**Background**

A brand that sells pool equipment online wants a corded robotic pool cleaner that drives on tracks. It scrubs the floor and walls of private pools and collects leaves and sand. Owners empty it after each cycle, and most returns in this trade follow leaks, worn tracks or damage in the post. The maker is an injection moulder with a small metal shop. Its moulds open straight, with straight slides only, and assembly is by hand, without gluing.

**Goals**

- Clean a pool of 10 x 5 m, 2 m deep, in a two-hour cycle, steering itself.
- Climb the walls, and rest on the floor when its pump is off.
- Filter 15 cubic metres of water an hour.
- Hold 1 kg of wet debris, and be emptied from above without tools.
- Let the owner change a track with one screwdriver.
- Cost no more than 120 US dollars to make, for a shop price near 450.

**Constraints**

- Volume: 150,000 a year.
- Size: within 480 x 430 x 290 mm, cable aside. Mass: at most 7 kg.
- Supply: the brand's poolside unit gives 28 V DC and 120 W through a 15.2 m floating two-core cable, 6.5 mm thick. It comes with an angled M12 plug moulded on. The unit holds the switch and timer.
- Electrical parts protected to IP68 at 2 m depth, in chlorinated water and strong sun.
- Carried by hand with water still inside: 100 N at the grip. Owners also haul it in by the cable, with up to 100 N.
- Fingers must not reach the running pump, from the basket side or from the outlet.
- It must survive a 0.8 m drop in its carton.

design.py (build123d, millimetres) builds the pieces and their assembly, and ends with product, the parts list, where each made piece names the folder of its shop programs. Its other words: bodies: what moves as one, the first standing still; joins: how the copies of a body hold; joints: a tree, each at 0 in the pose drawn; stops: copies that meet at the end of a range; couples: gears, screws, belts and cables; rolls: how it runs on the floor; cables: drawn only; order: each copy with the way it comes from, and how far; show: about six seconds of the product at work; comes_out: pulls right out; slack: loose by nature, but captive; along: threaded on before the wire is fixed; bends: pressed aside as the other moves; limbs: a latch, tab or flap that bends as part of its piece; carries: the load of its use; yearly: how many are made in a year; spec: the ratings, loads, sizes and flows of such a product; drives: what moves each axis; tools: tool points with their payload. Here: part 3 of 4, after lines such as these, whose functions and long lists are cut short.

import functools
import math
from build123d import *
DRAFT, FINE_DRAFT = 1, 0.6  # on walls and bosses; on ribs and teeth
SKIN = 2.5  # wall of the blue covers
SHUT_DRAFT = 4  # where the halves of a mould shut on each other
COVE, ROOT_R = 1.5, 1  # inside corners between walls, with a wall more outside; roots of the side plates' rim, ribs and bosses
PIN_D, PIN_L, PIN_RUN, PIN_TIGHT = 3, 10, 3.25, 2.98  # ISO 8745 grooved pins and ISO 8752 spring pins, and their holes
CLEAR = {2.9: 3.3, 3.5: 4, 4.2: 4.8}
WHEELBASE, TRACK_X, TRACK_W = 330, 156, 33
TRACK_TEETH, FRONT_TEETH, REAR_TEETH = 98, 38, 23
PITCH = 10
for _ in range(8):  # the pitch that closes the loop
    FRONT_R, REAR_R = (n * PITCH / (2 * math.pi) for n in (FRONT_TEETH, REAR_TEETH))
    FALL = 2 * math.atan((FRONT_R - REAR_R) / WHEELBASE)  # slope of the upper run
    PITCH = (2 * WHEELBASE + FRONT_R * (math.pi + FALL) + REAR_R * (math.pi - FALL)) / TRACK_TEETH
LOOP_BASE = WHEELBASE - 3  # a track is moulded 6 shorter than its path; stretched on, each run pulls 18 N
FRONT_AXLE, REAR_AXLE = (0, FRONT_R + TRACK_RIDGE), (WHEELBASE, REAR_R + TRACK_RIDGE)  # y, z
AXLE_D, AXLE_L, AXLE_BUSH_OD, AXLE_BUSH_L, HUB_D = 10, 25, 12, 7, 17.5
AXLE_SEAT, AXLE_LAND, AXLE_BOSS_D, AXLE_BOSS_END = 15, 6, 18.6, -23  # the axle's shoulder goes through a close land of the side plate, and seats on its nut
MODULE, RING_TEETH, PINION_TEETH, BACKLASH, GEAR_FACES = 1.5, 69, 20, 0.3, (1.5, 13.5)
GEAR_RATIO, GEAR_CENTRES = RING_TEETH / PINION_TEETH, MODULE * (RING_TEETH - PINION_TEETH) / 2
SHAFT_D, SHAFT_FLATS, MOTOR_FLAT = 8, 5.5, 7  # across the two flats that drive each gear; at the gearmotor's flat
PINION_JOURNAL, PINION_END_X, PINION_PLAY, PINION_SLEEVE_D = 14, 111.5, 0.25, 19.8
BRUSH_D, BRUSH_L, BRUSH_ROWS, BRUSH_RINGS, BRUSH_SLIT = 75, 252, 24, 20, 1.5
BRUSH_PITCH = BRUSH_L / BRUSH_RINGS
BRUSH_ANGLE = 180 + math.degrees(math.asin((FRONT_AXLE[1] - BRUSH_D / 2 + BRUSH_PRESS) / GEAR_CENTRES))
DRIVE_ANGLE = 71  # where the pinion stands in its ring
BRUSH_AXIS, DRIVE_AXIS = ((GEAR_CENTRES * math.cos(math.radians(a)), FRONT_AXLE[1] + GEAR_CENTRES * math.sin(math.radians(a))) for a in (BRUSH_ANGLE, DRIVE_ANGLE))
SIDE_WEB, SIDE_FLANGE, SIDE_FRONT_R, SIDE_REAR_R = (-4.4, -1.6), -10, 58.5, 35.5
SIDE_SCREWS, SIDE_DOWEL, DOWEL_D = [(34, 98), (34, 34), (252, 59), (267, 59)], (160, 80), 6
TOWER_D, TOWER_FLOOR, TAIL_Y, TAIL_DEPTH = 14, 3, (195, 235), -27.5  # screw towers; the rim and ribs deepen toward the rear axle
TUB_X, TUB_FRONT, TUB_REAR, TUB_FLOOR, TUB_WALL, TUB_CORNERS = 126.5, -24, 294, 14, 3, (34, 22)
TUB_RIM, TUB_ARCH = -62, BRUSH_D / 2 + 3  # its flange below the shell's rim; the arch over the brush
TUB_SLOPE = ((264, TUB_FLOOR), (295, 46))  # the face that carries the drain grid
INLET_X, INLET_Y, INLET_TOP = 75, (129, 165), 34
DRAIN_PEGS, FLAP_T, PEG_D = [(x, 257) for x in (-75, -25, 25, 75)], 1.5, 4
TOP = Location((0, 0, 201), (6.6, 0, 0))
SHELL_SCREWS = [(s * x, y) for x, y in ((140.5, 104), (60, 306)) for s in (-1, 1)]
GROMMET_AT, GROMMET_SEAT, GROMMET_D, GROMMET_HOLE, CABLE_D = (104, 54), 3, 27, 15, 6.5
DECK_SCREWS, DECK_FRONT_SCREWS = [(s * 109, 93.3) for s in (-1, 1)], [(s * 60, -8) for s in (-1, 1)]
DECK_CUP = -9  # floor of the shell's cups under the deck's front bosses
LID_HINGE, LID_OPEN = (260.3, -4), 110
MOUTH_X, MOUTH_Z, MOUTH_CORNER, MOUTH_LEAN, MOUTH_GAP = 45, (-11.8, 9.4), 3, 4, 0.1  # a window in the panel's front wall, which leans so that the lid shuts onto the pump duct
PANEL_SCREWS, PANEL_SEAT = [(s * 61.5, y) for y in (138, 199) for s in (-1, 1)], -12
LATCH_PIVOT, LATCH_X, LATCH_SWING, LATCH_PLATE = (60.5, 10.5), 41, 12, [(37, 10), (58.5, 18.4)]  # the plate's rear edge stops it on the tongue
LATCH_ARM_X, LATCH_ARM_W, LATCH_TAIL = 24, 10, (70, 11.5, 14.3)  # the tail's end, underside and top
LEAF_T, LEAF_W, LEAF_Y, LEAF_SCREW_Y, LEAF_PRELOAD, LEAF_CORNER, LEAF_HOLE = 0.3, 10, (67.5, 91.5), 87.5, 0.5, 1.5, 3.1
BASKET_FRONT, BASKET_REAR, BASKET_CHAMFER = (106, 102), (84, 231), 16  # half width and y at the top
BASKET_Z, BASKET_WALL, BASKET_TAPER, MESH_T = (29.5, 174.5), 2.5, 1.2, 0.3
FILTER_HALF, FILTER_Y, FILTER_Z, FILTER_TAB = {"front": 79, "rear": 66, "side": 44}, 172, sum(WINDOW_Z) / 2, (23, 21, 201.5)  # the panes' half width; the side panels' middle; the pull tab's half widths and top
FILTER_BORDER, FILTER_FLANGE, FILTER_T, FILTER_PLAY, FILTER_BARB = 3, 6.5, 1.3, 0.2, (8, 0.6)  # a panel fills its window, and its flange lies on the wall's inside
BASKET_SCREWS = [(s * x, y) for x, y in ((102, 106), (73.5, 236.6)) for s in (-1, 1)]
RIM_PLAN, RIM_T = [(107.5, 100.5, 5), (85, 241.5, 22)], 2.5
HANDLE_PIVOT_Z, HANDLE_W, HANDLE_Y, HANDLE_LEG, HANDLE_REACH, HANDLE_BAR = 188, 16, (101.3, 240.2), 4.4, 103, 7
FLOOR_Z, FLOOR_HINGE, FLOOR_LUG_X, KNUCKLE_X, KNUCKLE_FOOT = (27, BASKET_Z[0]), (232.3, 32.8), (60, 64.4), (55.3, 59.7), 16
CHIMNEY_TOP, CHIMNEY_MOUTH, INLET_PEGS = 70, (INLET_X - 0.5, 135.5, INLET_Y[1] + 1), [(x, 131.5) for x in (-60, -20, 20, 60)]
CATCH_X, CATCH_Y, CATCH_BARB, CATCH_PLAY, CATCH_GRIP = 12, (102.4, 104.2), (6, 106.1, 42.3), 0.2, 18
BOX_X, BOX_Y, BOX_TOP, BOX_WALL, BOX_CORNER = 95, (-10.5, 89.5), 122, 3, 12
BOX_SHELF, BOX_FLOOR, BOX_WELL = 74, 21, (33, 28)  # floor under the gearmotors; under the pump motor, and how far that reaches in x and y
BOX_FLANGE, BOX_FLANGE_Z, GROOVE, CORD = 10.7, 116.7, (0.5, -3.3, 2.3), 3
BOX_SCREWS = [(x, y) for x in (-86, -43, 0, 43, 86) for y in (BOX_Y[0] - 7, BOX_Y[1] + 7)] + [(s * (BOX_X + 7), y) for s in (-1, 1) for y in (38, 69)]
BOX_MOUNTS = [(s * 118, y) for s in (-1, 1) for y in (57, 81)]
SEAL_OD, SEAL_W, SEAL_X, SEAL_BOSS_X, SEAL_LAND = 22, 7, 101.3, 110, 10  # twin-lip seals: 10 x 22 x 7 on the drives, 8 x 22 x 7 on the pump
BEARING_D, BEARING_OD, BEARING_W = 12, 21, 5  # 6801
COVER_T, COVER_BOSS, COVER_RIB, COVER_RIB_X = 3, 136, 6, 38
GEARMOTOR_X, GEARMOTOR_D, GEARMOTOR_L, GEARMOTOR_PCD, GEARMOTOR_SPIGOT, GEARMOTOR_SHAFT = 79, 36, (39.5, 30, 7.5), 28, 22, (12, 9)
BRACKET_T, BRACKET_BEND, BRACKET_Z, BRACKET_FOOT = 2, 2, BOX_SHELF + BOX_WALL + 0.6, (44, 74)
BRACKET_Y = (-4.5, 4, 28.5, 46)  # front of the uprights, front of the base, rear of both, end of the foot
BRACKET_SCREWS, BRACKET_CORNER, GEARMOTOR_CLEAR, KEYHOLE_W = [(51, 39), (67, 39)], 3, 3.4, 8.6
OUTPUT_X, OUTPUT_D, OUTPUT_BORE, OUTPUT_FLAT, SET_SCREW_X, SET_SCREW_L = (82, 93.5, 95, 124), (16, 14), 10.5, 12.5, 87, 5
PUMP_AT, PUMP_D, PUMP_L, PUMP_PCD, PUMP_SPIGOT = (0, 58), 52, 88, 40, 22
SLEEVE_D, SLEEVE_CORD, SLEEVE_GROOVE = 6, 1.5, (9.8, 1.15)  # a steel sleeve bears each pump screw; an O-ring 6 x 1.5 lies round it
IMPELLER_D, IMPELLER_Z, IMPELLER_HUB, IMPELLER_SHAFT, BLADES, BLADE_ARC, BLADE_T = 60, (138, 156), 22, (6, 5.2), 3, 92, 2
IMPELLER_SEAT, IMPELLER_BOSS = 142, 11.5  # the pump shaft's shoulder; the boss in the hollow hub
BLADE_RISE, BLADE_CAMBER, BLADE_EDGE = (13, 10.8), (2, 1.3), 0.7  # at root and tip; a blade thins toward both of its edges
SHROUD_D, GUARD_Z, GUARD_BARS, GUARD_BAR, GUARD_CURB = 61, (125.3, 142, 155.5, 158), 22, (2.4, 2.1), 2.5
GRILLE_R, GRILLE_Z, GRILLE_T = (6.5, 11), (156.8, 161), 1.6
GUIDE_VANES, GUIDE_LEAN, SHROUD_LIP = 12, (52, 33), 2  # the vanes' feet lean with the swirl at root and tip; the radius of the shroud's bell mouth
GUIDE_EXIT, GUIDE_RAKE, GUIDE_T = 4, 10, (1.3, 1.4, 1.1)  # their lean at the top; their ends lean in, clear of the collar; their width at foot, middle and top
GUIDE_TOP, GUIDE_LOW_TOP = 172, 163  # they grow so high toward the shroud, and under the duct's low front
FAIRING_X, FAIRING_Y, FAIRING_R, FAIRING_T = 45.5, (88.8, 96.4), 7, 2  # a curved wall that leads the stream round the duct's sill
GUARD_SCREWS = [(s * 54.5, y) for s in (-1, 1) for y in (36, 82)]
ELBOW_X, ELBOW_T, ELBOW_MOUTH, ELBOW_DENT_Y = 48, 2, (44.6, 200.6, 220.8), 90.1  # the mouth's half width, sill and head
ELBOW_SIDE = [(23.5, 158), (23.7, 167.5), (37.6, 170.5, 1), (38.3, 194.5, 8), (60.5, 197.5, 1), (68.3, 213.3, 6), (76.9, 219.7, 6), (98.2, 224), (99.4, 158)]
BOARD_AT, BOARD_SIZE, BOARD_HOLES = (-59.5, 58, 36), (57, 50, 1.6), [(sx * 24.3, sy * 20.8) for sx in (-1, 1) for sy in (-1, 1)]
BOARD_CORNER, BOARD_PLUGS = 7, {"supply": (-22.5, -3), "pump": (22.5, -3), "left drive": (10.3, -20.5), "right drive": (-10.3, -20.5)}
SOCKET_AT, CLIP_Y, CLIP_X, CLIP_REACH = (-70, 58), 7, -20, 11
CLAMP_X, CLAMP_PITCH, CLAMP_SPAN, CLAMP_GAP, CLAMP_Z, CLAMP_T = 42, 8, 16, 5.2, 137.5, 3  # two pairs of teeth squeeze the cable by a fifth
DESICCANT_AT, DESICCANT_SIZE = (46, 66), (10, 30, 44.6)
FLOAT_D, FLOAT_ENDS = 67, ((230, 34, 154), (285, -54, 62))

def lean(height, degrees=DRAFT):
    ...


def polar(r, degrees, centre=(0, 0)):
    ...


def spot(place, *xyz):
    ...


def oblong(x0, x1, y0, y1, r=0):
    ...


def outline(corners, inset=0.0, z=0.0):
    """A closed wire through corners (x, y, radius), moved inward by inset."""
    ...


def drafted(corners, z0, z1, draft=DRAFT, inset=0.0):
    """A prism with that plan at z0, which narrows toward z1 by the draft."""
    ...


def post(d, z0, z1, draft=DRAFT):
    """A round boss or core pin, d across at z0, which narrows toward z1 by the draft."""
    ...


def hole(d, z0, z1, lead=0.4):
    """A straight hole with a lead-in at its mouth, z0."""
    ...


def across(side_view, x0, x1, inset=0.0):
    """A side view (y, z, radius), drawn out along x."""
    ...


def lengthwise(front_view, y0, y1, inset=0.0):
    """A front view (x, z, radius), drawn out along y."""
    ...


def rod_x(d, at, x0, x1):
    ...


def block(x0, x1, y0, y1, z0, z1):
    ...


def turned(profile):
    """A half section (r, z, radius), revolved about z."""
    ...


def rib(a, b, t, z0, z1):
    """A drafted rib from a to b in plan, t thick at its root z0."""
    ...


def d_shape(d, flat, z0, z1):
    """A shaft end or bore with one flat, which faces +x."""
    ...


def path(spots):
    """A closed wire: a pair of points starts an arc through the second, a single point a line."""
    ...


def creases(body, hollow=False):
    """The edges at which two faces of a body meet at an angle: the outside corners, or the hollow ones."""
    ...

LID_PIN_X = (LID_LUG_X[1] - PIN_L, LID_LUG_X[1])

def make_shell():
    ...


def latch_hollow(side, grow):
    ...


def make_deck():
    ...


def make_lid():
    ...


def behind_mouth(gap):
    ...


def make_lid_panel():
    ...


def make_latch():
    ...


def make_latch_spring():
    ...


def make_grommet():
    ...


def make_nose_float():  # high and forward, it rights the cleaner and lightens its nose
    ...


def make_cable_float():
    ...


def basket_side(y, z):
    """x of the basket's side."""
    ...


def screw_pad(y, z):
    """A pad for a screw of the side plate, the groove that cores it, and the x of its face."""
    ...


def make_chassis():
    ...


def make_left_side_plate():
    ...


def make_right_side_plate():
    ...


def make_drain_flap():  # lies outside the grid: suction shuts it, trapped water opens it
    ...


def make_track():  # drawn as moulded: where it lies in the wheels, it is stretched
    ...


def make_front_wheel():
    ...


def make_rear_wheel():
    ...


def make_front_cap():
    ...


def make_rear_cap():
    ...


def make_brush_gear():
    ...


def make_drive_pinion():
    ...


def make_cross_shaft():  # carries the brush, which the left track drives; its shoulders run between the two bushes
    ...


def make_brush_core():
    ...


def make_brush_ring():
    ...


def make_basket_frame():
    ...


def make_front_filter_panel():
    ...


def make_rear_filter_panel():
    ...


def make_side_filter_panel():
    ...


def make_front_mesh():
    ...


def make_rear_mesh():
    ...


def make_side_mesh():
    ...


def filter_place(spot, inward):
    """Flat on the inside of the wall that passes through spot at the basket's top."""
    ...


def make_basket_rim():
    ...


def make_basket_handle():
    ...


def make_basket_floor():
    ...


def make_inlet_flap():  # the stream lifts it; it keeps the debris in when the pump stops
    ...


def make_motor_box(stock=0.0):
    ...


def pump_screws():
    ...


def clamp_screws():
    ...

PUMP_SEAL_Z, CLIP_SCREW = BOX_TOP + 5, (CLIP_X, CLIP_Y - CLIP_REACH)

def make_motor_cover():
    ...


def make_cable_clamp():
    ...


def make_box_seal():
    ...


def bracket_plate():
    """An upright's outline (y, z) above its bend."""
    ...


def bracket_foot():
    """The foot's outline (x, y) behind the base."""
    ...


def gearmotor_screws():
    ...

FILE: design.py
def make_motor_bracket():  # with both gearmotors it hangs in the box's two bearings; its foot is screwed down last, and takes only their torque
    x, r, (_, y0, y1, _) = GEARMOTOR_X - BRACKET_BEND, BRACKET_BEND + BRACKET_T, BRACKET_Y
    with BuildPart() as bracket:
        add(across(bracket_plate(), GEARMOTOR_X, GEARMOTOR_X + BRACKET_T))
        with BuildSketch(Plane.XZ.offset(-y1)):
            with Locations((x, BRACKET_Z + r)):
                Circle(r)
                Circle(BRACKET_BEND, mode=Mode.SUBTRACT)
                Rectangle(r, r, align=(Align.MIN, Align.MAX), mode=Mode.INTERSECT)
        extrude(amount=y1 - y0)
        with BuildSketch(Plane.YZ.offset(GEARMOTOR_X)), Locations(DRIVE_AXIS):  # a keyhole: the shaft drops in from above
            Circle(GEARMOTOR_SPIGOT / 2 + 0.05)
            Rectangle(KEYHOLE_W, GEARMOTOR_D, align=(Align.CENTER, Align.MIN))
            for angle in (45, 135):  # the screw holes open into the bore: a web between them would be too thin to punch
                SlotCenterToCenter(GEARMOTOR_PCD, GEARMOTOR_CLEAR, rotation=angle)
        extrude(amount=BRACKET_T, mode=Mode.SUBTRACT)
        mirror(about=Plane.YZ)
        add(drafted([(-x, y0), (x, y0), (x, y1), *bracket_foot(), (-x, y1)], BRACKET_Z, BRACKET_Z + BRACKET_T, 0))
        with Locations(*BRACKET_SCREWS):
            add(post(CLEAR[4.2], BRACKET_Z, BRACKET_Z + BRACKET_T, 0), mode=Mode.SUBTRACT)
    return bracket.part


def output_profile():
    """Radius and place along the output shaft, from its tip back to its socket: flats, a cone that lifts the seal's lips, their land, the bearing's seat, the collar."""
    (x0, x1, x2, x3), (collar, shoulder), r, land, seat = OUTPUT_X, OUTPUT_D, SHAFT_D / 2, SEAL_LAND / 2, BEARING_D / 2
    return [(r - 0.7, x3), (r, x3 - 1.5), (r, x3 - OUTPUT_FLAT), (land, x3 - OUTPUT_FLAT - 2.8), (land, x2 + BEARING_W), (seat - 0.3, x2 + BEARING_W), (seat, x2 + BEARING_W - 0.3), (seat, x2),
            (shoulder / 2, x2), (shoulder / 2, x1), (collar / 2 - 0.4, x1), (collar / 2, x1 - 0.4), (collar / 2, x0)]


def make_output_shaft():
    x0, _, _, x3 = OUTPUT_X
    with BuildPart() as shaft:
        add(turned([(0, x3), *output_profile(), (0, x0)]))
        add(hole(SHAFT_D, x0, x0 + OUTPUT_BORE, 0.3), mode=Mode.SUBTRACT)
        add([block(side * SHAFT_FLATS / 2, side * 9, -9, 9, x3 - OUTPUT_FLAT, x3 + 1) for side in (-1, 1)], mode=Mode.SUBTRACT)
        add(rod_x(4, (0, SET_SCREW_X), 0, 10), mode=Mode.SUBTRACT)  # M4
    return shaft.part


def blade_sections(below=None):
    """Radial sections along one blade; with below, of all that lies under its middle down to that level, flaring as the mould's steel does."""
    root, tip, top, sections = IMPELLER_HUB / 2 - 1, IMPELLER_D / 2, IMPELLER_Z[1] - BLADE_EDGE / 2 - 0.3, []
    for k in range(7):
        t = k / 6
        bow = 4 * t * (1 - t)
        z_root, z = (top - rise * (1 - t) - camber * bow for rise, camber in zip(BLADE_RISE, BLADE_CAMBER))
        half = (BLADE_EDGE + (BLADE_T - BLADE_EDGE) * bow) / 2
        if below is None:
            section = Plane.XZ * outline([(root, z_root - z - half), (tip, -half), (tip, half), (root, z_root - z + half)])
        else:
            section = Rot((2 * t - 1) * SHUT_DRAFT, 0, 0) * (Plane.XZ * outline([(root, below - z), (tip + lean(z - below, SHUT_DRAFT), below - z), (tip, 0), (root, z_root - z)]))
        sections.append(Location((0, 0, z), t * BLADE_ARC) * section)
    return sections


def make_impeller():  # cambered right-hand blades: turning clockwise from above, they move about 14 cubic metres an hour
    floor = IMPELLER_Z[0] + BLADE_T
    with BuildPart() as impeller:
        add(post(IMPELLER_HUB + 0.75, *IMPELLER_Z))
        with PolarLocations(0, BLADES):  # under each blade the hub's draft turns over
            add(Solid.make_loft(blade_sections(below=IMPELLER_Z[0] - 2)) - post(IMPELLER_HUB, IMPELLER_Z[1], IMPELLER_Z[0] - 3), mode=Mode.SUBTRACT)
            add(Solid.make_loft(blade_sections()))
        add(post(IMPELLER_HUB - 2 * BLADE_T, IMPELLER_Z[1], floor) - post(IMPELLER_BOSS, floor, IMPELLER_Z[1]), mode=Mode.SUBTRACT)
        add(d_shape(IMPELLER_SHAFT[0] + 0.06, IMPELLER_SHAFT[1] + 0.06, *IMPELLER_Z), mode=Mode.SUBTRACT)
        add(post(SHAFT_D + 0.5, IMPELLER_Z[0], IMPELLER_SEAT), mode=Mode.SUBTRACT)
    return impeller.part


def elbow_foot(z0, z1):
    """The outline that guard and duct share, with an ear for each screw."""
    plate = drafted(oblong(-ELBOW_X, ELBOW_X, ELBOW_SIDE[0][0], ELBOW_SIDE[-1][0]), z0, z1, 0)
    return plate.fuse(*(drafted(oblong(*sorted((x + math.copysign(5, x), math.copysign(ELBOW_X - 5, x))), y - 5, y + 5, 3), z0, z1, 0) for x, y in GUARD_SCREWS)).clean()

def vane_section(x, top, swirl, under):
    """A guide vane's section at x: an arc that leans with the swirl at its foot, and stands nearly upright at its top."""
    z, high = GRILLE_Z[0], top - GRILLE_Z[0]
    foot, bow, head = (Vector(0, *polar(1, 180 + angle)) for angle in (swirl, (swirl + GUIDE_EXIT) / 2, GUIDE_EXIT))
    middle = [Vector(x, 0, top) + (at - head) * (high / (head - foot).Z) for at in (foot, bow, head)]
    back, face = ([at + (-lean(at.Z - z, GUIDE_RAKE), s * t / 2, 0) for at, t in zip(middle, GUIDE_T)] for s in (-1, 1))
    behind = [[back[2]], [(x, back[2].Y - lean(high, SHUT_DRAFT), z)]] if under else [[back[2], back[1]], [back[0]]]
    return path([face[:2], face[2:], *behind])


def guide_vanes(under=False):
    """The vanes between the grille's outer ring and the shroud's collar; with under, all that lies under their upper faces, flaring as the mould's steel does."""
    root, vanes = vane_section(GRILLE_R[1] + 0.2, GRILLE_Z[1], GUIDE_LEAN[0], under), []
    for angle in range(0, 360, 360 // GUIDE_VANES):
        low = polar(SHROUD_D / 2, angle, PUMP_AT)[1] < ELBOW_SIDE[2][0]
        tip = vane_section(SHROUD_D / 2 + 0.6, GUIDE_LOW_TOP if low else GUIDE_TOP, GUIDE_LEAN[1], under)
        vanes.append(Rot(0, 0, angle) * Solid.make_loft([root, tip], ruled=True))
    return vanes


def fairing(end, wall=0.0):
    """All that lies behind the fairing's face as far as y = end, or behind its back with wall."""
    y, foot, sill = FAIRING_Y[0] + wall, GUARD_Z[3], ELBOW_MOUTH[1] - wall
    return across([(y, foot), (end, foot), (end, sill + lean(end - FAIRING_Y[1])), (y + lean(sill - foot, FINE_DRAFT), sill - lean(FAIRING_R), FAIRING_R - wall)], -ELBOW_X, ELBOW_X)


def make_impeller_guard():
    foot, lip, under, top = GUARD_Z
    bore = SHROUD_D / 2
    with BuildPart() as guard:
        add(elbow_foot(under, top))
        add((fairing(FAIRING_Y[1]) & drafted(oblong(-FAIRING_X, FAIRING_X, 0, 120), top, 210)) - fairing(110, FAIRING_T))
        with Locations(PUMP_AT):
            r = bore + 3.15
            shroud = turned([(0, top), (r + 3, top), (r + 3, under), (r, under, COVE), (r - lean(under - lip), lip), (0, lip)])
            add(shroud & drafted(oblong(-ELBOW_X, ELBOW_X, ELBOW_SIDE[0][0] - PUMP_AT[1], ELBOW_X), top, lip, FINE_DRAFT))
            add(post(SHROUD_D + 2 * GRILLE_T + 0.2, top, GRILLE_Z[1]))  # a collar holds the vanes
            add(turned([(0, GRILLE_Z[1]), (bore + 0.1, GRILLE_Z[1]), (bore, GRILLE_Z[0]), (bore + 0.25, lip, SHROUD_LIP), (r, lip), (0, foot)]), mode=Mode.SUBTRACT)
            with PolarLocations(0, GUARD_BARS, 180 / GUARD_BARS):
                add(drafted(oblong(bore + 0.4, bore + 0.4 + GUARD_BAR[0], -GUARD_BAR[1] / 2, GUARD_BAR[1] / 2, 0.9), lip + SHROUD_LIP, foot, FINE_DRAFT))
            add([post(2 * r + GRILLE_T, *GRILLE_Z) - post(2 * r - GRILLE_T, *GRILLE_Z, -DRAFT) for r in GRILLE_R])  # a grille over the hub
            with PolarLocations(0, 4, 45):
                add(rib((GRILLE_R[0], 0), (GRILLE_R[1], 0), GRILLE_T, *GRILLE_Z))
            add(guide_vanes())
        with Locations(*GUARD_SCREWS):
            add(post(8.4, under, COVER_BOSS))
            add(post(CLEAR[3.5], COVER_BOSS, top, -DRAFT), mode=Mode.SUBTRACT)
    return guard.part


def elbow_dents(wall):
    """The room for the deck's two hollows in the duct's roof, or with wall the roof under them."""
    dents = [TOP * latch_hollow(s, SKIN + 0.6 + wall) for s in (-1, 1)]
    return dents if wall else [dent & drafted(oblong(-60, 60, 40, ELBOW_DENT_Y), 224, 200) for dent in dents]


def elbow_body(wall):
    side = [(y, z - (wall + 1) * (wall > 0) * (z == GUARD_Z[3]), *r) for y, z, *r in ELBOW_SIDE]
    body = across(side, -55, 55, wall) & drafted(oblong(-ELBOW_X, ELBOW_X, 0, 120), GUARD_Z[3] - 2 * wall, 230, DRAFT, wall)
    roof = [edge for edge in creases(body) if abs(edge.center().X) > ELBOW_X - 5 and edge.center().Z > ELBOW_SIDE[1][1] - wall and ELBOW_SIDE[1][0] + 3 < edge.center().Y < ELBOW_DENT_Y]
    return body.fillet(ELBOW_T * 1.5 - wall, roof) - [TOP * behind_mouth(-MOUTH_GAP - wall), *elbow_dents(wall)]


def elbow_mouth(end=110):
    """The window in the rear wall, which faces the mouth of the lid's panel."""
    return lengthwise(oblong(-ELBOW_MOUTH[0], ELBOW_MOUTH[0], *ELBOW_MOUTH[1:]), ELBOW_DENT_Y - 0.5, end) - elbow_dents(ELBOW_T + 0.1)


def make_pump_duct():
    z = GUARD_Z[3]
    with BuildPart() as duct:
        add(elbow_body(0))
        add(elbow_foot(z, z + 2.5))
        add([elbow_body(ELBOW_T), elbow_mouth()], mode=Mode.SUBTRACT)
        with Locations(*GUARD_SCREWS):
            add(post(6.8, z, z + 5, DRAFT))
            add(post(CLEAR[3.5], z, z + 5, 0), mode=Mode.SUBTRACT)
    return duct.part


def make_control_board():
    with BuildPart() as board:
        with BuildSketch():
            RectangleRounded(*BOARD_SIZE[:2], BOARD_CORNER)
            with Locations(*BOARD_HOLES):
                Circle(3.2 / 2, mode=Mode.SUBTRACT)
        extrude(amount=BOARD_SIZE[2])
    return board.part


# ---------------------------------------------------------------- bought parts
def pan_screw(d, length, head, high, pointed=True):
    tip = [(d / 2, 0.8 * d - length), (0.1 * d, -length)] if pointed else [(d / 2, 0.12 * d - length), (0.38 * d, -length)]
    with BuildPart() as screw:
        add(turned([(0, high), (0.31 * head, high), (head / 2, 0.55 * high), (head / 2, 0), (d / 2, 0), *tip, (0, -length)]))
        with BuildSketch(Plane.XY.offset(high)):  # cross recess
            Rectangle(0.55 * head, 0.22 * d)
            Rectangle(0.22 * d, 0.55 * head)
        extrude(amount=-0.55 * high, mode=Mode.SUBTRACT)
    return screw.part


def tapping(d, length):
    return pan_screw(d, length, round(1.9 * d, 1), 0.83 * d)


def washer(bore, d, t):
    with BuildPart() as part:
        add(turned(oblong(bore / 2, d / 2, 0, t)))
    return part.part


def bearing_ring(bore, d):
    with BuildPart() as part:
        add(turned(oblong(bore / 2, d / 2, 0, BEARING_W, 0.3)))
    return part.part


def nut(d, flats, high, collar=0):
    with BuildPart() as part:
        with BuildSketch():
            RegularPolygon(flats / 2, 6, major_radius=False)
        extrude(amount=high)
        if collar:
            add(post(flats - 0.4, high, high + collar, 15))
        add(post(d, 0, high + collar, 0), mode=Mode.SUBTRACT)
    return part.part


def make_hinge_pin():  # the ridges beside its grooves bite into the outer lug; the plain half is the journal
    with BuildPart() as pin:
        Cylinder(PIN_D / 2, PIN_L, align=(Align.CENTER, Align.CENTER, Align.MIN))
        chamfer(pin.edges().filter_by(GeomType.CIRCLE), 0.3)
        with PolarLocations(PIN_D / 2, 3):
            add(block(-0.3, 0.3, -0.15, 0.15, 0.6 * PIN_L, PIN_L), mode=Mode.SUBTRACT)
    return pin.part


def make_handle_pin():  # 3.3 to 3.5 across when free: it springs into both of its holes, and its friction keeps the handle upright
    with BuildPart() as pin:
        Cylinder(PIN_D / 2 + 0.04, PIN_L, align=(Align.CENTER, Align.CENTER, Align.MIN))
        chamfer(pin.edges().filter_by(GeomType.CIRCLE), 0.3)
        add([post(PIN_D - 1.12, 0, PIN_L, 0), block(0, PIN_D, -0.25, 0.25, 0, PIN_L)], mode=Mode.SUBTRACT)
    return pin.part


def make_set_screw():
    with BuildPart() as screw:
        add(turned([(0, 0), (2, 0), (2, 0.5 - SET_SCREW_L), (1.55, -SET_SCREW_L), (0, -SET_SCREW_L)]))
        with BuildSketch():
            RegularPolygon(1, 6, major_radius=False)
        extrude(amount=-1.95, mode=Mode.SUBTRACT)
    return screw.part


def make_axle_screw():  # ISO 7379
    with BuildPart() as screw:
        add(turned([(0, -AXLE_SEAT - 13), (3.3, -AXLE_SEAT - 13), (4, -AXLE_SEAT - 12.3), (4, -AXLE_SEAT), (AXLE_D / 2 - 0.02, -AXLE_SEAT), (AXLE_D / 2 - 0.02, AXLE_L),
                    (8, AXLE_L), (8, AXLE_L + 6.4), (7.4, AXLE_L + 7), (0, AXLE_L + 7)]))
        with BuildSketch(Plane.XY.offset(AXLE_L + 7)):
            RegularPolygon(2.5, 6, major_radius=False)
        extrude(amount=-4.2, mode=Mode.SUBTRACT)
    return screw.part


def bush(bore, od, length, flange):
    with BuildPart() as part:
        add(turned([(bore / 2 + 0.02, 1), (flange / 2, 1), (flange / 2, 0), (od / 2, 0), (od / 2, 1.8 - length), (od / 2 - 0.45, 1 - length), (bore / 2 + 0.02, 1 - length)]))
    return part.part


def lip_seal(shaft):  # the sprung lip faces the water; grease lies between it and the second lip
    r, h, w = shaft / 2, (SEAL_OD - shaft) / 2, SEAL_W
    case = [(0.93, 0), (1, 0.1), (1, 0.9), (0.93, 1), (0.76, 1), (0.72, 0.95), (0.72, 0.28)]
    lips = [(0.3, 0.28), (0.25, 0.42), (0.3, 0.56), (0.3, 0.76), (0.36, 0.8), (0.36, 0.88), (0.3, 0.95), (0.23, 0.95), (0, 0.72), (0.205, 0.28), (0.21, 0.18), (0, 0.1), (0, 0.04), (0.22, 0)]
    with BuildPart() as seal:
        add(turned([(r + a * h, b * w) for a, b in case] + [(r + a * w, b * w) for a, b in lips]))
    return seal.part


def make_sleeve_seal():
    with BuildPart() as seal:
        Torus((SLEEVE_D + SLEEVE_CORD) / 2, SLEEVE_CORD / 2)
    return seal.part


def make_gearmotor():
    gears, can, encoder = GEARMOTOR_L
    with BuildPart() as motor:
        add([post(GEARMOTOR_D, 0, -gears, 0), post(GEARMOTOR_D - 0.4, -gears, -gears - can, 0), post(0.9 * GEARMOTOR_D, -gears - can, -gears - can - encoder, 0), post(GEARMOTOR_SPIGOT, 0, 2.5, 0)])
        with Locations(Location((*polar(GEARMOTOR_D / 2 + 0.6, 45), encoder / 2 - sum(GEARMOTOR_L)), 45)):
            Box(7, 10.5, 5)  # six-way plug
        with PolarLocations(GEARMOTOR_PCD / 2, 4, 45):
            Cylinder(1.5, 14, mode=Mode.SUBTRACT)
        Cylinder(SHAFT_D / 2 + 0.1, 14, mode=Mode.SUBTRACT)
    return motor.part


def make_gearmotor_shaft():
    length, flat = GEARMOTOR_SHAFT
    with BuildPart() as shaft:
        add([post(SHAFT_D - 0.02, -7, length - flat, 0), d_shape(SHAFT_D - 0.02, MOTOR_FLAT, length - flat, length)])
    return shaft.part


def make_pump_motor():
    with BuildPart() as motor:
        add(turned([(0, 2), (PUMP_SPIGOT / 2, 2), (PUMP_SPIGOT / 2, 0), (PUMP_D / 2, 0, 1), (PUMP_D / 2, -PUMP_L, 2), (12, -PUMP_L), (11, -PUMP_L - 5), (0, -PUMP_L - 5)]))
        with PolarLocations(PUMP_PCD / 2, 4, 45):
            Cylinder(2, 18, mode=Mode.SUBTRACT)
        Cylinder(SHAFT_D / 2 + 0.1, 30, mode=Mode.SUBTRACT)
        with Locations(*[(-PUMP_D / 2 - 1.5, s * 5, 14 - PUMP_L + 26) for s in (-1, 1)]):
            Box(7, 4.8, 0.8)  # terminals
    return motor.part


def make_pump_shaft():
    z0, z1 = IMPELLER_SEAT - BOX_TOP, IMPELLER_Z[1] - BOX_TOP
    with BuildPart() as shaft:
        add(turned([(0, -15), (SHAFT_D / 2, -15), (SHAFT_D / 2, z0 - 1.4), (SHAFT_D / 2 - 0.5, z0), (0, z0)]))  # the cone lifts the seal's lips
        add([d_shape(*IMPELLER_SHAFT, z0, z1 - 0.5), post(4, z1 - 0.5, z1 + 7.5, 0)])
    return shaft.part


def make_socket():
    with BuildPart() as socket:
        add(turned([(0, -19), (3, -19), (3, -15), (8, -15), (8, 0), (10, 0), (10, 4), (6, 4), (6, -5), (0, -5)]))
    return socket.part


def make_plug():  # moulded onto the cable, with a ribbed bend relief
    with BuildPart() as plug:
        add(turned([(0, 0), (6, 0), (6, 8.5), (8, 8.5), (8, 17), (7.5, 17), (7.5, 33, 5), (0, 33)]))
        add([rod_x(13, (0, 25.5), 0, 17), rod_x(9, (0, 25.5), 17, 29), *(rod_x(12 - k, (0, 25.5), 18.5 + 3.5 * k, 20.5 + 3.5 * k) for k in range(3))])
        add(rod_x(CABLE_D, (0, 25.5), 17, 29), mode=Mode.SUBTRACT)
    return plug.part


CLIP_T = 1.2


def make_cable_clip():  # one size under the cable, and drawn spread by it
    with BuildPart() as clip:
        with BuildSketch(Plane.XZ):
            with Locations((0, CABLE_D / 2 + CLIP_T)):
                Circle(CABLE_D / 2 + CLIP_T)
            Rectangle(CLIP_REACH + 5, 2 * CLIP_T, align=Align.MIN)
            with Locations((0, CABLE_D / 2 + CLIP_T)):
                Circle(CABLE_D / 2, mode=Mode.SUBTRACT)
        extrude(amount=5, both=True)
        with Locations((CLIP_REACH, 0)):
            Cylinder(2.2, 10, mode=Mode.SUBTRACT)
    return clip.part


def make_desiccant():
    with BuildPart() as sachet:
        Box(*DESICCANT_SIZE, align=(Align.CENTER, Align.CENTER, Align.MIN))
        fillet(sachet.edges().filter_by(Axis.Y), 3)
    return sachet.part


# ---------------------------------------------------------------- places
def axis_x(side, at, x=TRACK_X, angle=0):
    """On the axis through at (y, z), z pointing outboard on that side, the piece's x at that angle from +y toward +z."""
    return Plane((side * x, *at), x_dir=(0, *polar(1, angle)), z_dir=(side, 0, 0)).location


def pinion_angle(where):
    """The angle of a tooth of a pinion that meshes with the ring at where, the one nearest to upright."""
    angle = where + (90 - where) * GEAR_RATIO
    return 90 + (angle - 90 + 180 / PINION_TEETH) % (360 / PINION_TEETH) - 180 / PINION_TEETH


SIDES = (1, -1)  # left, right
REAR_ANGLE = 90 - math.degrees(FALL) + math.degrees((FRONT_R * (math.pi / 2 + FALL) + WHEELBASE) / REAR_R)
FRONT_WHEELS = [axis_x(s, FRONT_AXLE, angle=90 - 90 * s) for s in SIDES]
REAR_WHEELS = [axis_x(s, REAR_AXLE, angle=REAR_ANGLE) for s in SIDES]
AXLES = [axis_x(s, axle) for axle in (FRONT_AXLE, REAR_AXLE) for s in SIDES]
BRUSH, DRIVE = (axis_x(1, at, 0, pinion_angle(where)) for at, where in ((BRUSH_AXIS, BRUSH_ANGLE), (DRIVE_AXIS, DRIVE_ANGLE)))
LID = TOP * Pos(0, *LID_HINGE) * Rot(-LID_OPEN, 0, 0) * Pos(0, *LID_HINGE).inverse()
FLIP = Rot(180, 0, 0)
DRIVES = [DRIVE, DRIVE * FLIP]
COVER_TOP, SHELF_TOP = BOX_TOP + COVER_T, BOX_SHELF + BOX_WALL
PLUG = Location((*SOCKET_AT, COVER_TOP - 4.5), -90)
SIDE_SLOPE = (BASKET_FRONT[0] - BASKET_REAR[0]) / (BASKET_REAR[1] - BASKET_FRONT[1])
FRONT_FILTER, REAR_FILTER, ON_PANEL = filter_place((0, BASKET_FRONT[1]), (0, 1)), filter_place((0, BASKET_REAR[1]), (0, -1)), Pos(0, 0, FILTER_T)
SIDE_FILTERS = [filter_place((s * basket_side(FILTER_Y + 0.5, BASKET_Z[1]), FILTER_Y + 0.5), (-s, -SIDE_SLOPE)) for s in SIDES]
FLOAT_WAY = (Vector(FLOAT_ENDS[1]) - Vector(FLOAT_ENDS[0])).normalized()

if __name__ == "__main__":
    track, front_wheel, rear_wheel, front_cap, rear_cap = make_track(), make_front_wheel(), make_rear_wheel(), make_front_cap(), make_rear_cap()
    pinion, brush_ring, side_mesh, leaf = make_drive_pinion(), make_brush_ring(), make_side_mesh(), make_latch_spring()
    wheel_bush, brush_bush, pinion_bush = bush(AXLE_D, AXLE_BUSH_OD, AXLE_BUSH_L, 18), bush(SHAFT_D, 10, 10, 15), bush(PINION_JOURNAL, 16, 12, 22)
    gearmotor, gearmotor_shaft, output_shaft, set_screw, seal = make_gearmotor(), make_gearmotor_shaft(), make_output_shaft(), make_set_screw(), lip_seal(SEAL_LAND)
    outer_ring, inner_ring, sleeve, sleeve_seal = bearing_ring(15.1, BEARING_OD), bearing_ring(BEARING_D, 14.9), washer(4.3, SLEEVE_D, COVER_T), make_sleeve_seal()
    pin, handle_pin, side_panel = make_hinge_pin(), make_handle_pin(), make_side_filter_panel()
    axle_screw, axle_nut, sealing_washer = make_axle_screw(), nut(8, 13, 6.8), washer(4, 11, 1)
    chassis_screw, bracket_screw, cover_screw, duct_screw = tapping(4.2, 16), tapping(4.2, 13), tapping(3.5, 13), tapping(3.5, 38)
    small_screw, spring_screw, gearmotor_screw, pump_screw = tapping(2.9, 9.5), tapping(2.9, 6.5), pan_screw(3, 8, 5.6, 2.4, False), pan_screw(4, 10, 8, 3.1, False)
    assembly = Compound(children=[
        Location() * make_chassis(),  # Chassis-1
        Location() * make_drain_flap(),  # Drain flap-1
        axis_x(1, (0, 0)) * make_left_side_plate(),  # Left side plate-1
        axis_x(-1, (0, 0), angle=180) * make_right_side_plate(),  # Right side plate-1
        *[axis_x(s, at, screw_pad(*at)[2] + TOWER_FLOOR) * chassis_screw for s in SIDES for at in SIDE_SCREWS],  # Chassis screw
        *[Pos(*at, BOX_TOP - GROOVE[2]) * chassis_screw for at in BOX_MOUNTS],  # Chassis screw
        *[TOP * Pos(*at, TUB_RIM - TUB_WALL) * FLIP * chassis_screw for at in SHELL_SCREWS],  # Chassis screw
        *[place * axle_screw for place in AXLES],  # Axle screw
        *[place * Pos(0, 0, -AXLE_SEAT) * FLIP * axle_nut for place in AXLES],  # Axle nut
        *[place * front_wheel for place in FRONT_WHEELS],  # Front wheel
        *[place * rear_wheel for place in REAR_WHEELS],  # Rear wheel
        *[place * end * wheel_bush for place in AXLES for end in (Pos(0, 0, 1.2) * FLIP, Pos(0, 0, AXLE_L - 1.2))],  # Wheel bush
        *[place * front_cap for place in FRONT_WHEELS],  # Front cap
        *[place * rear_cap for place in REAR_WHEELS],  # Rear cap
        *[axis_x(1, ((WHEELBASE - LOOP_BASE) / 2, FRONT_AXLE[1]), s * (TRACK_X + 0.3 + TRACK_W / 2) - TRACK_W / 2) * track for s in SIDES],  # Track
        BRUSH * make_cross_shaft(),  # Cross shaft-1
        BRUSH * make_brush_core(),  # Brush core-1
        *[BRUSH * Pos(0, 0, k * BRUSH_PITCH - BRUSH_L / 2) * brush_ring for k in range(BRUSH_RINGS)],  # Brush ring
        BRUSH * Pos(0, 0, TRACK_X) * make_brush_gear(),  # Brush gear-1
        *[axis_x(s, BRUSH_AXIS, TRACK_X + SIDE_WEB[1]) * brush_bush for s in SIDES],  # Brush bush
        *[drive * Pos(0, 0, TRACK_X) * pinion for drive in DRIVES],  # Drive pinion
        *[axis_x(s, DRIVE_AXIS, TRACK_X + SIDE_WEB[1]) * pinion_bush for s in SIDES],  # Pinion bush
        Location() * make_motor_box(),  # Motor box-1
        Location() * make_box_seal(),  # Box seal-1
        Location() * make_motor_cover(),  # Motor cover-1
        *[Pos(*at, COVER_TOP) * cover_screw for at in BOX_SCREWS],  # Cover screw
        Pos(*CLIP_SCREW, COVER_BOSS + 2 * CLIP_T) * cover_screw,  # Cover screw-15
        *[Pos(*at, CLAMP_Z + CLAMP_T) * cover_screw for at in clamp_screws()],  # Cover screw
        *[TOP * Pos(*at, 0.2) * cover_screw for at in DECK_SCREWS],  # Cover screw
        *[LID * Pos(*at, PANEL_SEAT) * FLIP * cover_screw for at in PANEL_SCREWS],  # Cover screw
        Location() * make_motor_bracket(),  # Motor bracket-1
        *[Pos(*at, BRACKET_Z + BRACKET_T) * bracket_screw for at in BRACKET_SCREWS],  # Bracket screw
        *[axis_x(s, DRIVE_AXIS, GEARMOTOR_X) * gearmotor for s in SIDES],  # Gearmotor
        *[drive * Pos(0, 0, GEARMOTOR_X) * gearmotor_shaft for drive in DRIVES],  # Gearmotor shaft
        *[axis_x(s, at, GEARMOTOR_X + BRACKET_T) * gearmotor_screw for s in SIDES for at in gearmotor_screws()],  # Gearmotor screw
        *[drive * output_shaft for drive in DRIVES],  # Output shaft
        *[drive * Pos(MOTOR_FLAT - SHAFT_D / 2 + SET_SCREW_L, 0, SET_SCREW_X) * Rot(0, 90, 0) * set_screw for drive in DRIVES],  # Set screw
        *[drive * Pos(0, 0, OUTPUT_X[2]) * outer_ring for drive in DRIVES],  # Bearing outer ring
        *[drive * Pos(0, 0, OUTPUT_X[2]) * inner_ring for drive in DRIVES],  # Bearing inner ring
        *[drive * Pos(0, 0, SEAL_X) * seal for drive in DRIVES],  # Shaft seal
        Pos(*PUMP_AT, PUMP_SEAL_Z) * lip_seal(SHAFT_D),  # Pump seal-1
        Pos(*PUMP_AT, BOX_TOP) * make_pump_motor(),  # Pump motor-1
        Pos(*PUMP_AT, BOX_TOP) * make_pump_shaft(),  # Pump shaft-1
        *[Pos(*at, BOX_TOP) * sleeve for at in pump_screws()],  # Pump sleeve
        *[Pos(*at, COVER_TOP - SLEEVE_GROOVE[1] / 2) * sleeve_seal for at in pump_screws()],  # Sleeve seal
        *[Pos(*at, COVER_TOP) * sealing_washer for at in pump_screws()],  # Sealing washer
        *[Pos(*at, COVER_TOP + 1) * pump_screw for at in pump_screws()],  # Pump screw
        Pos(*PUMP_AT) * make_impeller(),  # Impeller-1
        Pos(*PUMP_AT, IMPELLER_Z[1]) * washer(4.3, 9, 0.8),  # Impeller washer-1
        Pos(*PUMP_AT, IMPELLER_Z[1] + 0.8) * nut(4, 7, 3.2, 1.8),  # Impeller nut-1
        Location() * make_impeller_guard(),  # Impeller guard-1
        Location() * make_pump_duct(),  # Pump duct-1
        *[Pos(*at, GUARD_Z[3] + 5) * duct_screw for at in GUARD_SCREWS],  # Duct screw
        Pos(*BOARD_AT) * make_control_board(),  # Control board-1
        *[Pos(*BOARD_AT) * Pos(*at, BOARD_SIZE[2]) * small_screw for at in BOARD_HOLES],  # Small screw
        *[TOP * Pos(*at, DECK_CUP - 2.2) * FLIP * small_screw for at in DECK_FRONT_SCREWS],  # Small screw
        *[Pos(*at, BASKET_Z[1] + RIM_T) * small_screw for at in BASKET_SCREWS],  # Small screw
        Pos(*DESICCANT_AT, SHELF_TOP) * make_desiccant(),  # Desiccant-1
        Pos(*SOCKET_AT, COVER_TOP) * make_socket(),  # Cable socket-1
        Pos(*SOCKET_AT, BOX_TOP) * FLIP * nut(16, 19, 3),  # Socket nut-1
        PLUG * make_plug(),  # Cable plug-1
        Location((CLIP_X, CLIP_Y, COVER_BOSS), -90) * make_cable_clip(),  # Cable clip-1
        Pos(CLAMP_X, CLIP_Y, CLAMP_Z) * make_cable_clamp(),  # Cable clamp-1
        TOP * make_shell(),  # Shell-1
        TOP * make_deck(),  # Deck-1
        TOP * Pos(*GROMMET_AT, GROMMET_SEAT) * make_grommet(),  # Grommet-1
        TOP * make_nose_float(),  # Nose float-1
        LID * make_lid(),  # Lid-1
        LID * make_lid_panel(),  # Lid panel-1
        LID * make_latch(),  # Latch-1
        *[LID * Pos(s * LATCH_ARM_X, LEAF_SCREW_Y, LATCH_TAIL[1] + LEAF_PRELOAD - LEAF_T) * leaf for s in SIDES],  # Latch spring
        *[LID * Pos(s * LATCH_ARM_X, LEAF_SCREW_Y, LATCH_TAIL[1] + LEAF_PRELOAD - LEAF_T) * FLIP * spring_screw for s in SIDES],  # Spring screw
        *[TOP * axis_x(s, LID_HINGE, LID_PIN_X[0]) * pin for s in SIDES],  # Hinge pin
        *[LID * axis_x(s, LATCH_PIVOT, LATCH_ARM_X + 9.5 - PIN_L) * pin for s in SIDES],  # Hinge pin
        *[axis_x(s, FLOOR_HINGE, FLOOR_LUG_X[1] - PIN_L) * pin for s in SIDES],  # Hinge pin
        *[Pos(0, y, HANDLE_PIVOT_Z) * Rot(turn, 0, 0) * handle_pin for y, turn in ((HANDLE_Y[0], -90), (HANDLE_Y[1] + 0.3, 90))],  # Handle pin
        Location() * make_basket_frame(),  # Basket frame-1
        FRONT_FILTER * make_front_filter_panel(),  # Front filter panel-1
        REAR_FILTER * make_rear_filter_panel(),  # Rear filter panel-1
        *[place * side_panel for place in SIDE_FILTERS],  # Side filter panel
        FRONT_FILTER * ON_PANEL * make_front_mesh(),  # Front mesh-1
        REAR_FILTER * ON_PANEL * make_rear_mesh(),  # Rear mesh-1
        *[place * ON_PANEL * side_mesh for place in SIDE_FILTERS],  # Side mesh
        Location() * make_basket_rim(),  # Basket rim-1
        Pos(0, 0, HANDLE_PIVOT_Z) * make_basket_handle(),  # Basket handle-1
        Location() * make_basket_floor(),  # Basket floor-1
        Location() * make_inlet_flap(),  # Inlet flap-1
        Plane((Vector(FLOAT_ENDS[0]) + Vector(FLOAT_ENDS[1])) / 2, z_dir=FLOAT_WAY).location * make_cable_float(),  # Cable float-1
    ])


# ---------------------------------------------------------------- the product
def copies(name, *numbers):
    """The names of those copies; with one number, of all up to it."""
    return [f"{name}-{k}" for k in (numbers if len(numbers) > 1 else range(1, numbers[0] + 1))]


def way(place, *xyz):
    return [round(a - b, 4) for a, b in zip((place * Pos(*xyz)).position, place.position)]


def made(name, material, finish, **more):
    return {name: {"folder": name.lower().replace(" ", "_"), "material": material, "finish": finish, **more}}


def stainless(name, bought, **more):
    return {name: {"bought": bought, "finish": "stainless steel", "material": "stainless steel 316", **more}}


def thread(male, d, pitch, start, end):
    return {"male": male, "d": d, "pitch": pitch, "from": list(start), "to": list(end)}


def tapped(d, pitch, circle, depth):
    return [thread(False, d, pitch, (*polar(circle / 2, 45 + 90 * k), 0), (*polar(circle / 2, 45 + 90 * k), -depth)) for k in range(4)]


def put(names, come=None, travel=30, **more):
    return {"put": [names] if isinstance(names, str) else names, **({"from": list(come), "travel": travel} if come else {}), **more}


def hinge(name, at, axis, on="chassis", **more):
    return {"name": name, "type": "hinge", "on": on, "moves": name, "at": list(at), "axis": list(axis), **more}


def lead(d, finish, *points):
    """A cable through points (place, direction), which are on the chassis unless a body follows."""
    return {"d": d, "finish": finish, "through": [[(*body, "chassis")[0], [round(v, 2) for v in at], list(along)] for at, along, *body in points]}


def run(left, right, travel, seconds, pump_turns):
    return {"move": {"left front wheel": 360 * left, "right front wheel": 360 * right, "roll": round(travel * FRONT_TEETH * PITCH), "impeller": 360 * pump_turns}, "seconds": seconds, "steady": True}


BLUE, BLACK, DARK, GREY, WHITE = "#0b96e6 plastic", "#060607 glossy plastic", "#26282b plastic", "#b0b2b5 plastic", "#eeeeee plastic"
UP, DOWN, LEFT, RIGHT, FORE, AFT = (0, 0, 1), (0, 0, -1), (1, 0, 0), (-1, 0, 0), (0, -1, 0), (0, 1, 0)
TOP_UP, TOP_DOWN, LID_IN = way(TOP, *UP), way(TOP, *DOWN), way(LID, *DOWN)
GEARMOTOR = "DC gear motor 36 mm, short can, planetary 71:1, 24 V, 110 rpm, 0.75 N m, boss 22, 4 x M3 on 28, with Hall encoder"  # its shaft is cut to order
PUMP_MOTOR = "DC motor 52 mm, 24 V, 60 W, 2800 rpm, 0.2 N m, ball bearings, stainless steel shaft"  # its shaft's end is made to order
WHEELS = {"left front wheel": ("Front", 1, 1), "right front wheel": ("Front", 2, 3), "left rear wheel": ("Rear", 1, 5), "right rear wheel": ("Rear", 2, 7)}
TRACKS = ((1, "left"), (2, "right"))
FILTERS = [(f"{wall} filter panel-{n}", f"{wall} mesh-{n}", way(place, *UP)) for wall, places in (("Front", [FRONT_FILTER]), ("Rear", [REAR_FILTER]), ("Side", SIDE_FILTERS)) for n, place in enumerate(places, 1)]
BOARD_TOP = BOARD_AT[2] + BOARD_SIZE[2]
BASKET_LIFT, FLOAT_AXIS = 350, [round(v, 4) for v in FLOAT_WAY]


def board_plug(name, across_x=0.0, across_y=0.0):
    return (BOARD_AT[0] + BOARD_PLUGS[name][0] + across_x, BOARD_AT[1] + BOARD_PLUGS[name][1] + across_y, BOARD_TOP + 9), UP


def wheel_steps(name, side):
    kind, n, first = WHEELS[name]
    out, axle = (side, 0, 0), (first + 1) // 2
    return [{"group": name, "steps": [put(f"{kind} wheel-{n}"), put(f"Wheel bush-{first}", (-side, 0, 0), 15), put(f"Wheel bush-{first + 1}", out, 15)]},
            put(f"@{name}", out, 45), put(f"Axle screw-{axle}", out, 70)]


def drive_steps(n, side):
    """An output shaft gets its bearing on the bench; pressed into the box by the outer ring, it slides onto its gearmotor."""
    out = (side, 0, 0)
    return [{"group": f"output {n}", "steps": [put(f"Output shaft-{n}"), put([f"Bearing outer ring-{n}", f"Bearing inner ring-{n}"], out, 35)]},
            put(f"@output {n}", out, 40), put(f"Set screw-{n}", way(DRIVE, 1, 0, 0), 25), put(f"Shaft seal-{n}", out)]

def service_loop(centre, r, start, turns, z0, z1):
    """Points of a slack coil about an upright axis, which lets the cover lie beside the box while its leads are plugged in."""
    steps = round(4 * abs(turns))
    angles = [start + 360 * turns * k / steps for k in range(steps + 1)]
    return [((*polar(r, a, centre), z0 + (z1 - z0) * k / steps), (*(round(v, 3) for v in polar(1, a + math.copysign(90, turns))), round((z1 - z0) / (2 * math.pi * r * abs(turns)), 3))) for k, a in enumerate(angles)]


def drive_lead(side, plug_z, x):
    """From a gearmotor's encoder along the right one, and down to its plug on the board."""
    y, start = DRIVE_AXIS[0] + 14.5, (1 if side == "left" else -1) * (GEARMOTOR_X - sum(GEARMOTOR_L) + GEARMOTOR_L[2] / 2) - 2.5
    return lead(3.4, "grey plastic", ((start, y, plug_z), RIGHT), ((x + 22, y, plug_z), RIGHT), ((x, board_plug(f"{side} drive")[0][1], plug_z - 20), DOWN), (board_plug(f"{side} drive")[0], DOWN))


product = {
    "name": "Robotic pool cleaner",
    "yearly": 150000,
    "pieces": {
        **made("Shell", "ASA", BLACK), **made("Deck", "ASA", BLUE), **made("Lid", "ASA", BLUE), **made("Lid panel", "ASA", BLUE),
        **made("Latch", "acetal (POM)", DARK), **made("Latch spring", "stainless spring steel 301", "blackened steel", flexible=True),
        **made("Grommet", "rubber EPDM", "black rubber"), **made("Nose float", "foam", "black foam"), **made("Cable float", "foam", "#0a2a66 glossy plastic"),
        **made("Chassis", "ABS", DARK), **made("Left side plate", "ABS", DARK), **made("Right side plate", "ABS", DARK), **made("Drain flap", "rubber EPDM", "black rubber"),
        **made("Track", "TPU", GREY), **made("Front wheel", "acetal (POM)", BLUE), **made("Rear wheel", "acetal (POM)", BLUE),
        **made("Front cap", "ASA", BLUE), **made("Rear cap", "ASA", BLUE),
        **made("Drive pinion", "acetal (POM)", WHITE), **made("Brush gear", "acetal (POM)", WHITE),
        **made("Cross shaft", "stainless steel 316", "stainless steel"), **made("Brush core", "PP", DARK), **made("Brush ring", "TPE", "#8d8f92 plastic"),
        **made("Motor box", "PP-GF30", DARK), **made("Motor cover", "PP-GF30", DARK), **made("Motor bracket", "galvanised steel DX51D", "zinc steel"), **made("Cable clamp", "PP-GF30", DARK),
        **made("Output shaft", "stainless steel 316", "stainless steel", threads=[thread(False, 4, 0.7, (OUTPUT_D[0] / 2, 0, SET_SCREW_X), (SHAFT_D / 2, 0, SET_SCREW_X))]),
        **made("Impeller", "PA6-GF30", DARK), **made("Impeller guard", "ABS", DARK), **made("Pump duct", "ABS", DARK), **made("Control board", "FR4", "green"),
        **made("Basket frame", "PP", DARK), **made("Basket rim", "PP", WHITE), **made("Basket handle", "PP", WHITE), **made("Basket floor", "PP", DARK),
        **made("Front filter panel", "PP", DARK), **made("Rear filter panel", "PP", DARK), **made("Side filter panel", "PP", DARK),
        **made("Front mesh", "fabric", "#c9cbce fabric"), **made("Rear mesh", "fabric", "#c9cbce fabric"), **made("Side mesh", "fabric", "#c9cbce fabric"),
        **made("Inlet flap", "rubber EPDM", "black rubber"),
        "Gearmotor": {"bought": GEARMOTOR, "finish": "zinc steel", "grams": 305, "threads": tapped(3, 0.5, GEARMOTOR_PCD, 7)},
        "Gearmotor shaft": {"bought": GEARMOTOR, "finish": "steel", "grams": 7},
        "Pump motor": {"bought": PUMP_MOTOR, "finish": "zinc steel", "grams": 840, "threads": tapped(4, 0.7, PUMP_PCD, 9)},
        "Pump shaft": {"bought": PUMP_MOTOR, "finish": "stainless steel", "material": "stainless steel 316", "grams": 12,
                       "threads": [thread(True, 4, 0.7, (0, 0, IMPELLER_Z[1] - BOX_TOP + 7.5), (0, 0, IMPELLER_Z[1] - BOX_TOP - 0.5))]},
        "Bearing outer ring": {"bought": "BEARING 6801"}, "Bearing inner ring": {"bought": "BEARING 6801"},
        **{name: {"bought": f"rotary shaft seal {d} x 22 x 7, type AS, nbr, stainless spring", "finish": "black rubber", "material": "rubber NBR", "grams": grams}
           for name, d, grams in (("Shaft seal", SEAL_LAND, 4.6), ("Pump seal", SHAFT_D, 5.1))},
        "Sleeve seal": {"bought": "ORING 6x1.5", "finish": "black rubber", "material": "rubber EPDM"},
        "Box seal": {"bought": "O-ring 175 x 3, EPDM", "finish": "black rubber", "material": "rubber EPDM", "grams": 4.8},
        "Sealing washer": {"bought": "bonded sealing washer M4, outside 11, stainless steel and EPDM", "finish": "stainless steel", "material": "stainless steel 316", "grams": 0.5},
        "Wheel bush": {"bought": "flanged plain bush 10 x 12 x 7, flange 18, plastic", "finish": DARK, "material": "acetal (POM)", "grams": 0.55},
        "Brush bush": {"bought": "flanged plain bush 8 x 10 x 10, flange 15, plastic", "finish": DARK, "material": "acetal (POM)", "grams": 0.55},
        "Pinion bush": {"bought": "flanged plain bush 14 x 16 x 12, flange 22, plastic", "finish": DARK, "material": "acetal (POM)", "grams": 1.1},
        "Cable socket": {"bought": "circular connector M12 T, 4 pins, panel, front mount, 63 V, 12 A, IP68", "finish": "stainless steel", "grams": 16,
                         "threads": [thread(True, 16, 1.5, (0, 0, 0), (0, 0, -15)), thread(False, 12, 1, (0, 0, 4), (0, 0, -5))]},
        "Socket nut": {"bought": "lock nut M16 x 1.5 for panel connectors", "finish": "nickel", "material": "brass C360", "grams": 2.8, "threads": [thread(False, 16, 1.5, (0, 0, 0), (0, 0, 3))]},
        "Cable plug": {"bought": "circular cable plug M12 T, 4 pins, angled, moulded onto its cable, 63 V, 12 A, IP68", "finish": "black plastic", "grams": 20, "threads": [thread(True, 12, 1, (0, 0, 0), (0, 0, 8.5))]},
        "Cable clip": {"bought": "nylon P-clip 6 mm, 10 wide, M4, black", "finish": "black plastic", "material": "PA6", "grams": 0.7},
        "Desiccant": {"bought": "silica gel sachet 10 g", "finish": "white paper", "grams": 10},
        **stainless("Chassis screw", "TAPPING 4.2x16"), **stainless("Bracket screw", "TAPPING 4.2x13"), **stainless("Cover screw", "TAPPING 3.5x13"), **stainless("Duct screw", "TAPPING 3.5x38"),
        # The gearmotor, pump and set screws are bought with a locking patch.
        **stainless("Small screw", "TAPPING 2.9x9.5"), **stainless("Spring screw", "TAPPING 2.9x6.5"), **stainless("Gearmotor screw", "ISO7045 M3x8"), **stainless("Pump screw", "ISO7045 M4x10"),
        **stainless("Set screw", "ISO4026 M4x5"), **stainless("Impeller nut", "ISO10511 M4"), **stainless("Impeller washer", "ISO7089 M4"),
        **stainless("Hinge pin", "grooved pin 3 x 10, half-length taper grooves, ISO 8745, stainless", grams=0.55), **stainless("Handle pin", "slotted spring pin ISO 8752 3 x 10, stainless", grams=0.35, flexible=True),
        **stainless("Axle screw", "stainless shoulder screw 10 x 40, M8, with locking patch", grams=39, threads=[thread(True, 8, 1.25, (0, 0, -AXLE_SEAT), (0, 0, -AXLE_SEAT - 13))]),
        **stainless("Axle nut", "ISO4032 M8"), **stainless("Pump sleeve", "round spacer M4 x 3, bore 4.3, outside 6, stainless", grams=0.3),
    },
    "bodies": {
        "chassis": ["Chassis-1"],
        **{f"{side} pinion": [f"{name}-{n}" for name in ("Gearmotor shaft", "Output shaft", "Set screw", "Bearing inner ring", "Drive pinion")] for n, side in TRACKS},
        **{name: [f"{kind} wheel-{n}", f"{kind} cap-{n}", *copies("Wheel bush", first, first + 1)] for name, (kind, n, first) in WHEELS.items()},
        "brush": ["Cross shaft-1", "Brush core-1", *copies("Brush ring", BRUSH_RINGS), "Brush gear-1"],
        "impeller": ["Pump shaft-1", "Impeller-1", "Impeller washer-1", "Impeller nut-1"],
        "lid": ["Lid-1", "Lid panel-1", *copies("Cover screw", 20, 21, 22, 23), *copies("Latch spring", 2), *copies("Spring screw", 2), *copies("Hinge pin", 3, 4)],
        "latch": ["Latch-1"],
        "basket": ["Basket frame-1", "Basket rim-1", *(name for *names, _ in FILTERS for name in names), *copies("Small screw", 7, 8, 9, 10), *copies("Hinge pin", 5, 6), *copies("Handle pin", 2)],
        "basket handle": ["Basket handle-1"],
        "basket floor": ["Basket floor-1", "Inlet flap-1"],
        "float": ["Cable float-1"],
    },
    "joins": [
        *[[f"Axle nut-{k + 1}", f"{side} side plate-1", "press"] for k, side in enumerate(("Left", "Right") * 2)],
        *[[f"{name} bush-{n}", f"{side.title()} side plate-1", "press"] for name in ("Brush", "Pinion") for n, side in TRACKS],
        *[[f"Wheel bush-{first + k}", f"{kind} wheel-{n}", "press"] for kind, n, first in WHEELS.values() for k in (0, 1)],
        *[[f"{kind} cap-{n}", f"{kind} wheel-{n}", "snap"] for kind, n, _ in WHEELS.values()],
        ["Brush gear-1", "Cross shaft-1", "press"], *[[name, "Brush core-1", "press"] for name in copies("Brush ring", BRUSH_RINGS)],
        *[[f"Bearing inner ring-{n}", f"Output shaft-{n}", "press"] for n, _ in TRACKS],
        *[[part, "Motor box-1", "press"] for part in copies("Bearing outer ring", 2) + copies("Shaft seal", 2)], ["Pump seal-1", "Motor cover-1", "press"],
        ["Drain flap-1", "Chassis-1", "snap"], ["Inlet flap-1", "Basket floor-1", "snap"], ["Grommet-1", "Deck-1", "snap"], ["Nose float-1", "Deck-1", "press"],
        *[[f"Hinge pin-{2 * k + n}", holder, "press"] for k, holder in enumerate(("Shell-1", "Lid-1", "Basket frame-1")) for n in (1, 2)],
        *[[pin, "Basket rim-1", "press"] for pin in copies("Handle pin", 2)],
        *[join for panel, cloth, _ in FILTERS for join in ([cloth, panel, "weld"], [panel, "Basket frame-1", "snap"])],
    ],
    "joints": [
        *[hinge(name, (s * TRACK_X, *(FRONT_AXLE if kind == "Front" else REAR_AXLE)), LEFT) for (name, (kind, _, _)), s in zip(WHEELS.items(), SIDES * 2)],
        *[hinge(f"{side} pinion", (s * OUTPUT_X[2], *DRIVE_AXIS), LEFT) for (_, side), s in zip(TRACKS, SIDES)],
        hinge("brush", (0, *BRUSH_AXIS), LEFT),
        hinge("impeller", (*PUMP_AT, BOX_TOP), DOWN),
        hinge("lid", spot(TOP, 0, *LID_HINGE), LEFT, range=[0, LID_OPEN], after={"basket handle": 90, "latch": LATCH_SWING}, holds_by="hand"),
        hinge("latch", spot(LID, 0, *LATCH_PIVOT), RIGHT, on="lid", range=[0, LATCH_SWING]),
        {"name": "basket", "type": "slide", "on": "chassis", "moves": "basket", "at": [0, sum(HANDLE_Y) / 2, FLOOR_Z[0]], "axis": list(UP), "range": [0, BASKET_LIFT], "comes_out": True},
        hinge("basket handle", (0, sum(HANDLE_Y) / 2, HANDLE_PIVOT_Z), AFT, on="basket", range=[-90, 90], holds_by=["Handle pin-1", "Basket handle-1"]),
        hinge("basket floor", (0, *FLOOR_HINGE), LEFT, on="basket", range=[0, 90], after={"basket": BASKET_LIFT, "floor catch": 12}, holds_by=["Basket floor-1", "Basket frame-1"]),
        {"name": "float", "type": "ball", "on": "chassis", "moves": "float", "at": list(FLOAT_ENDS[0]), "axis": FLOAT_AXIS, "range": [-10, 10], "slack": True},
    ],
    "limbs": [
        {"name": "floor catch", "of": "Basket floor-1", "box": [[-CATCH_X - 1, CATCH_Y[0] - 1, FLOOR_Z[1] + 1], [CATCH_X + 1, CATCH_BARB[1] + 1, CATCH_BARB[2] + CATCH_GRIP + 1]],
         "at": [0, sum(CATCH_Y) / 2, FLOOR_Z[1] + 1], "axis": list(LEFT), "range": [0, 12]},
        {"name": "inlet flap", "of": "Inlet flap-1", "box": [[-INLET_X - 5, CHIMNEY_MOUTH[1] - 1, CHIMNEY_TOP - 0.5], [INLET_X + 5, CHIMNEY_MOUTH[2] + 5, CHIMNEY_TOP + 3]],
         "at": [0, CHIMNEY_MOUTH[1] - 1, CHIMNEY_TOP + FLAP_T / 2], "axis": list(LEFT), "range": [0, 60]},
        {"name": "drain flap", "of": "Drain flap-1", "box": [[-100, TUB_SLOPE[0][0] + 2, TUB_FLOOR - 3], [100, 310, 60]],
         "at": [0, TUB_SLOPE[0][0] + 2, TUB_FLOOR + 1], "axis": list(RIGHT), "range": [0, 25]},
    ],
    "stops": [
        {"joint": "lid", "at": 0, "between": ["Lid-1", "Shell-1"]}, {"joint": "lid", "at": LID_OPEN, "between": ["Lid-1", "Shell-1"]},
        {"joint": "latch", "at": 0, "between": ["Latch-1", "Lid-1"]}, {"joint": "basket", "at": 0, "between": ["Basket floor-1", "Chassis-1"]},
        {"joint": "basket floor", "at": 90, "between": ["Basket floor-1", "Basket frame-1"]},
        *[{"joint": "basket handle", "at": 90 * s, "between": ["Basket handle-1", "Basket rim-1"]} for s in SIDES],
    ],
    "bends": [[leaf, "Latch-1"] for leaf in copies("Latch spring", 2)],
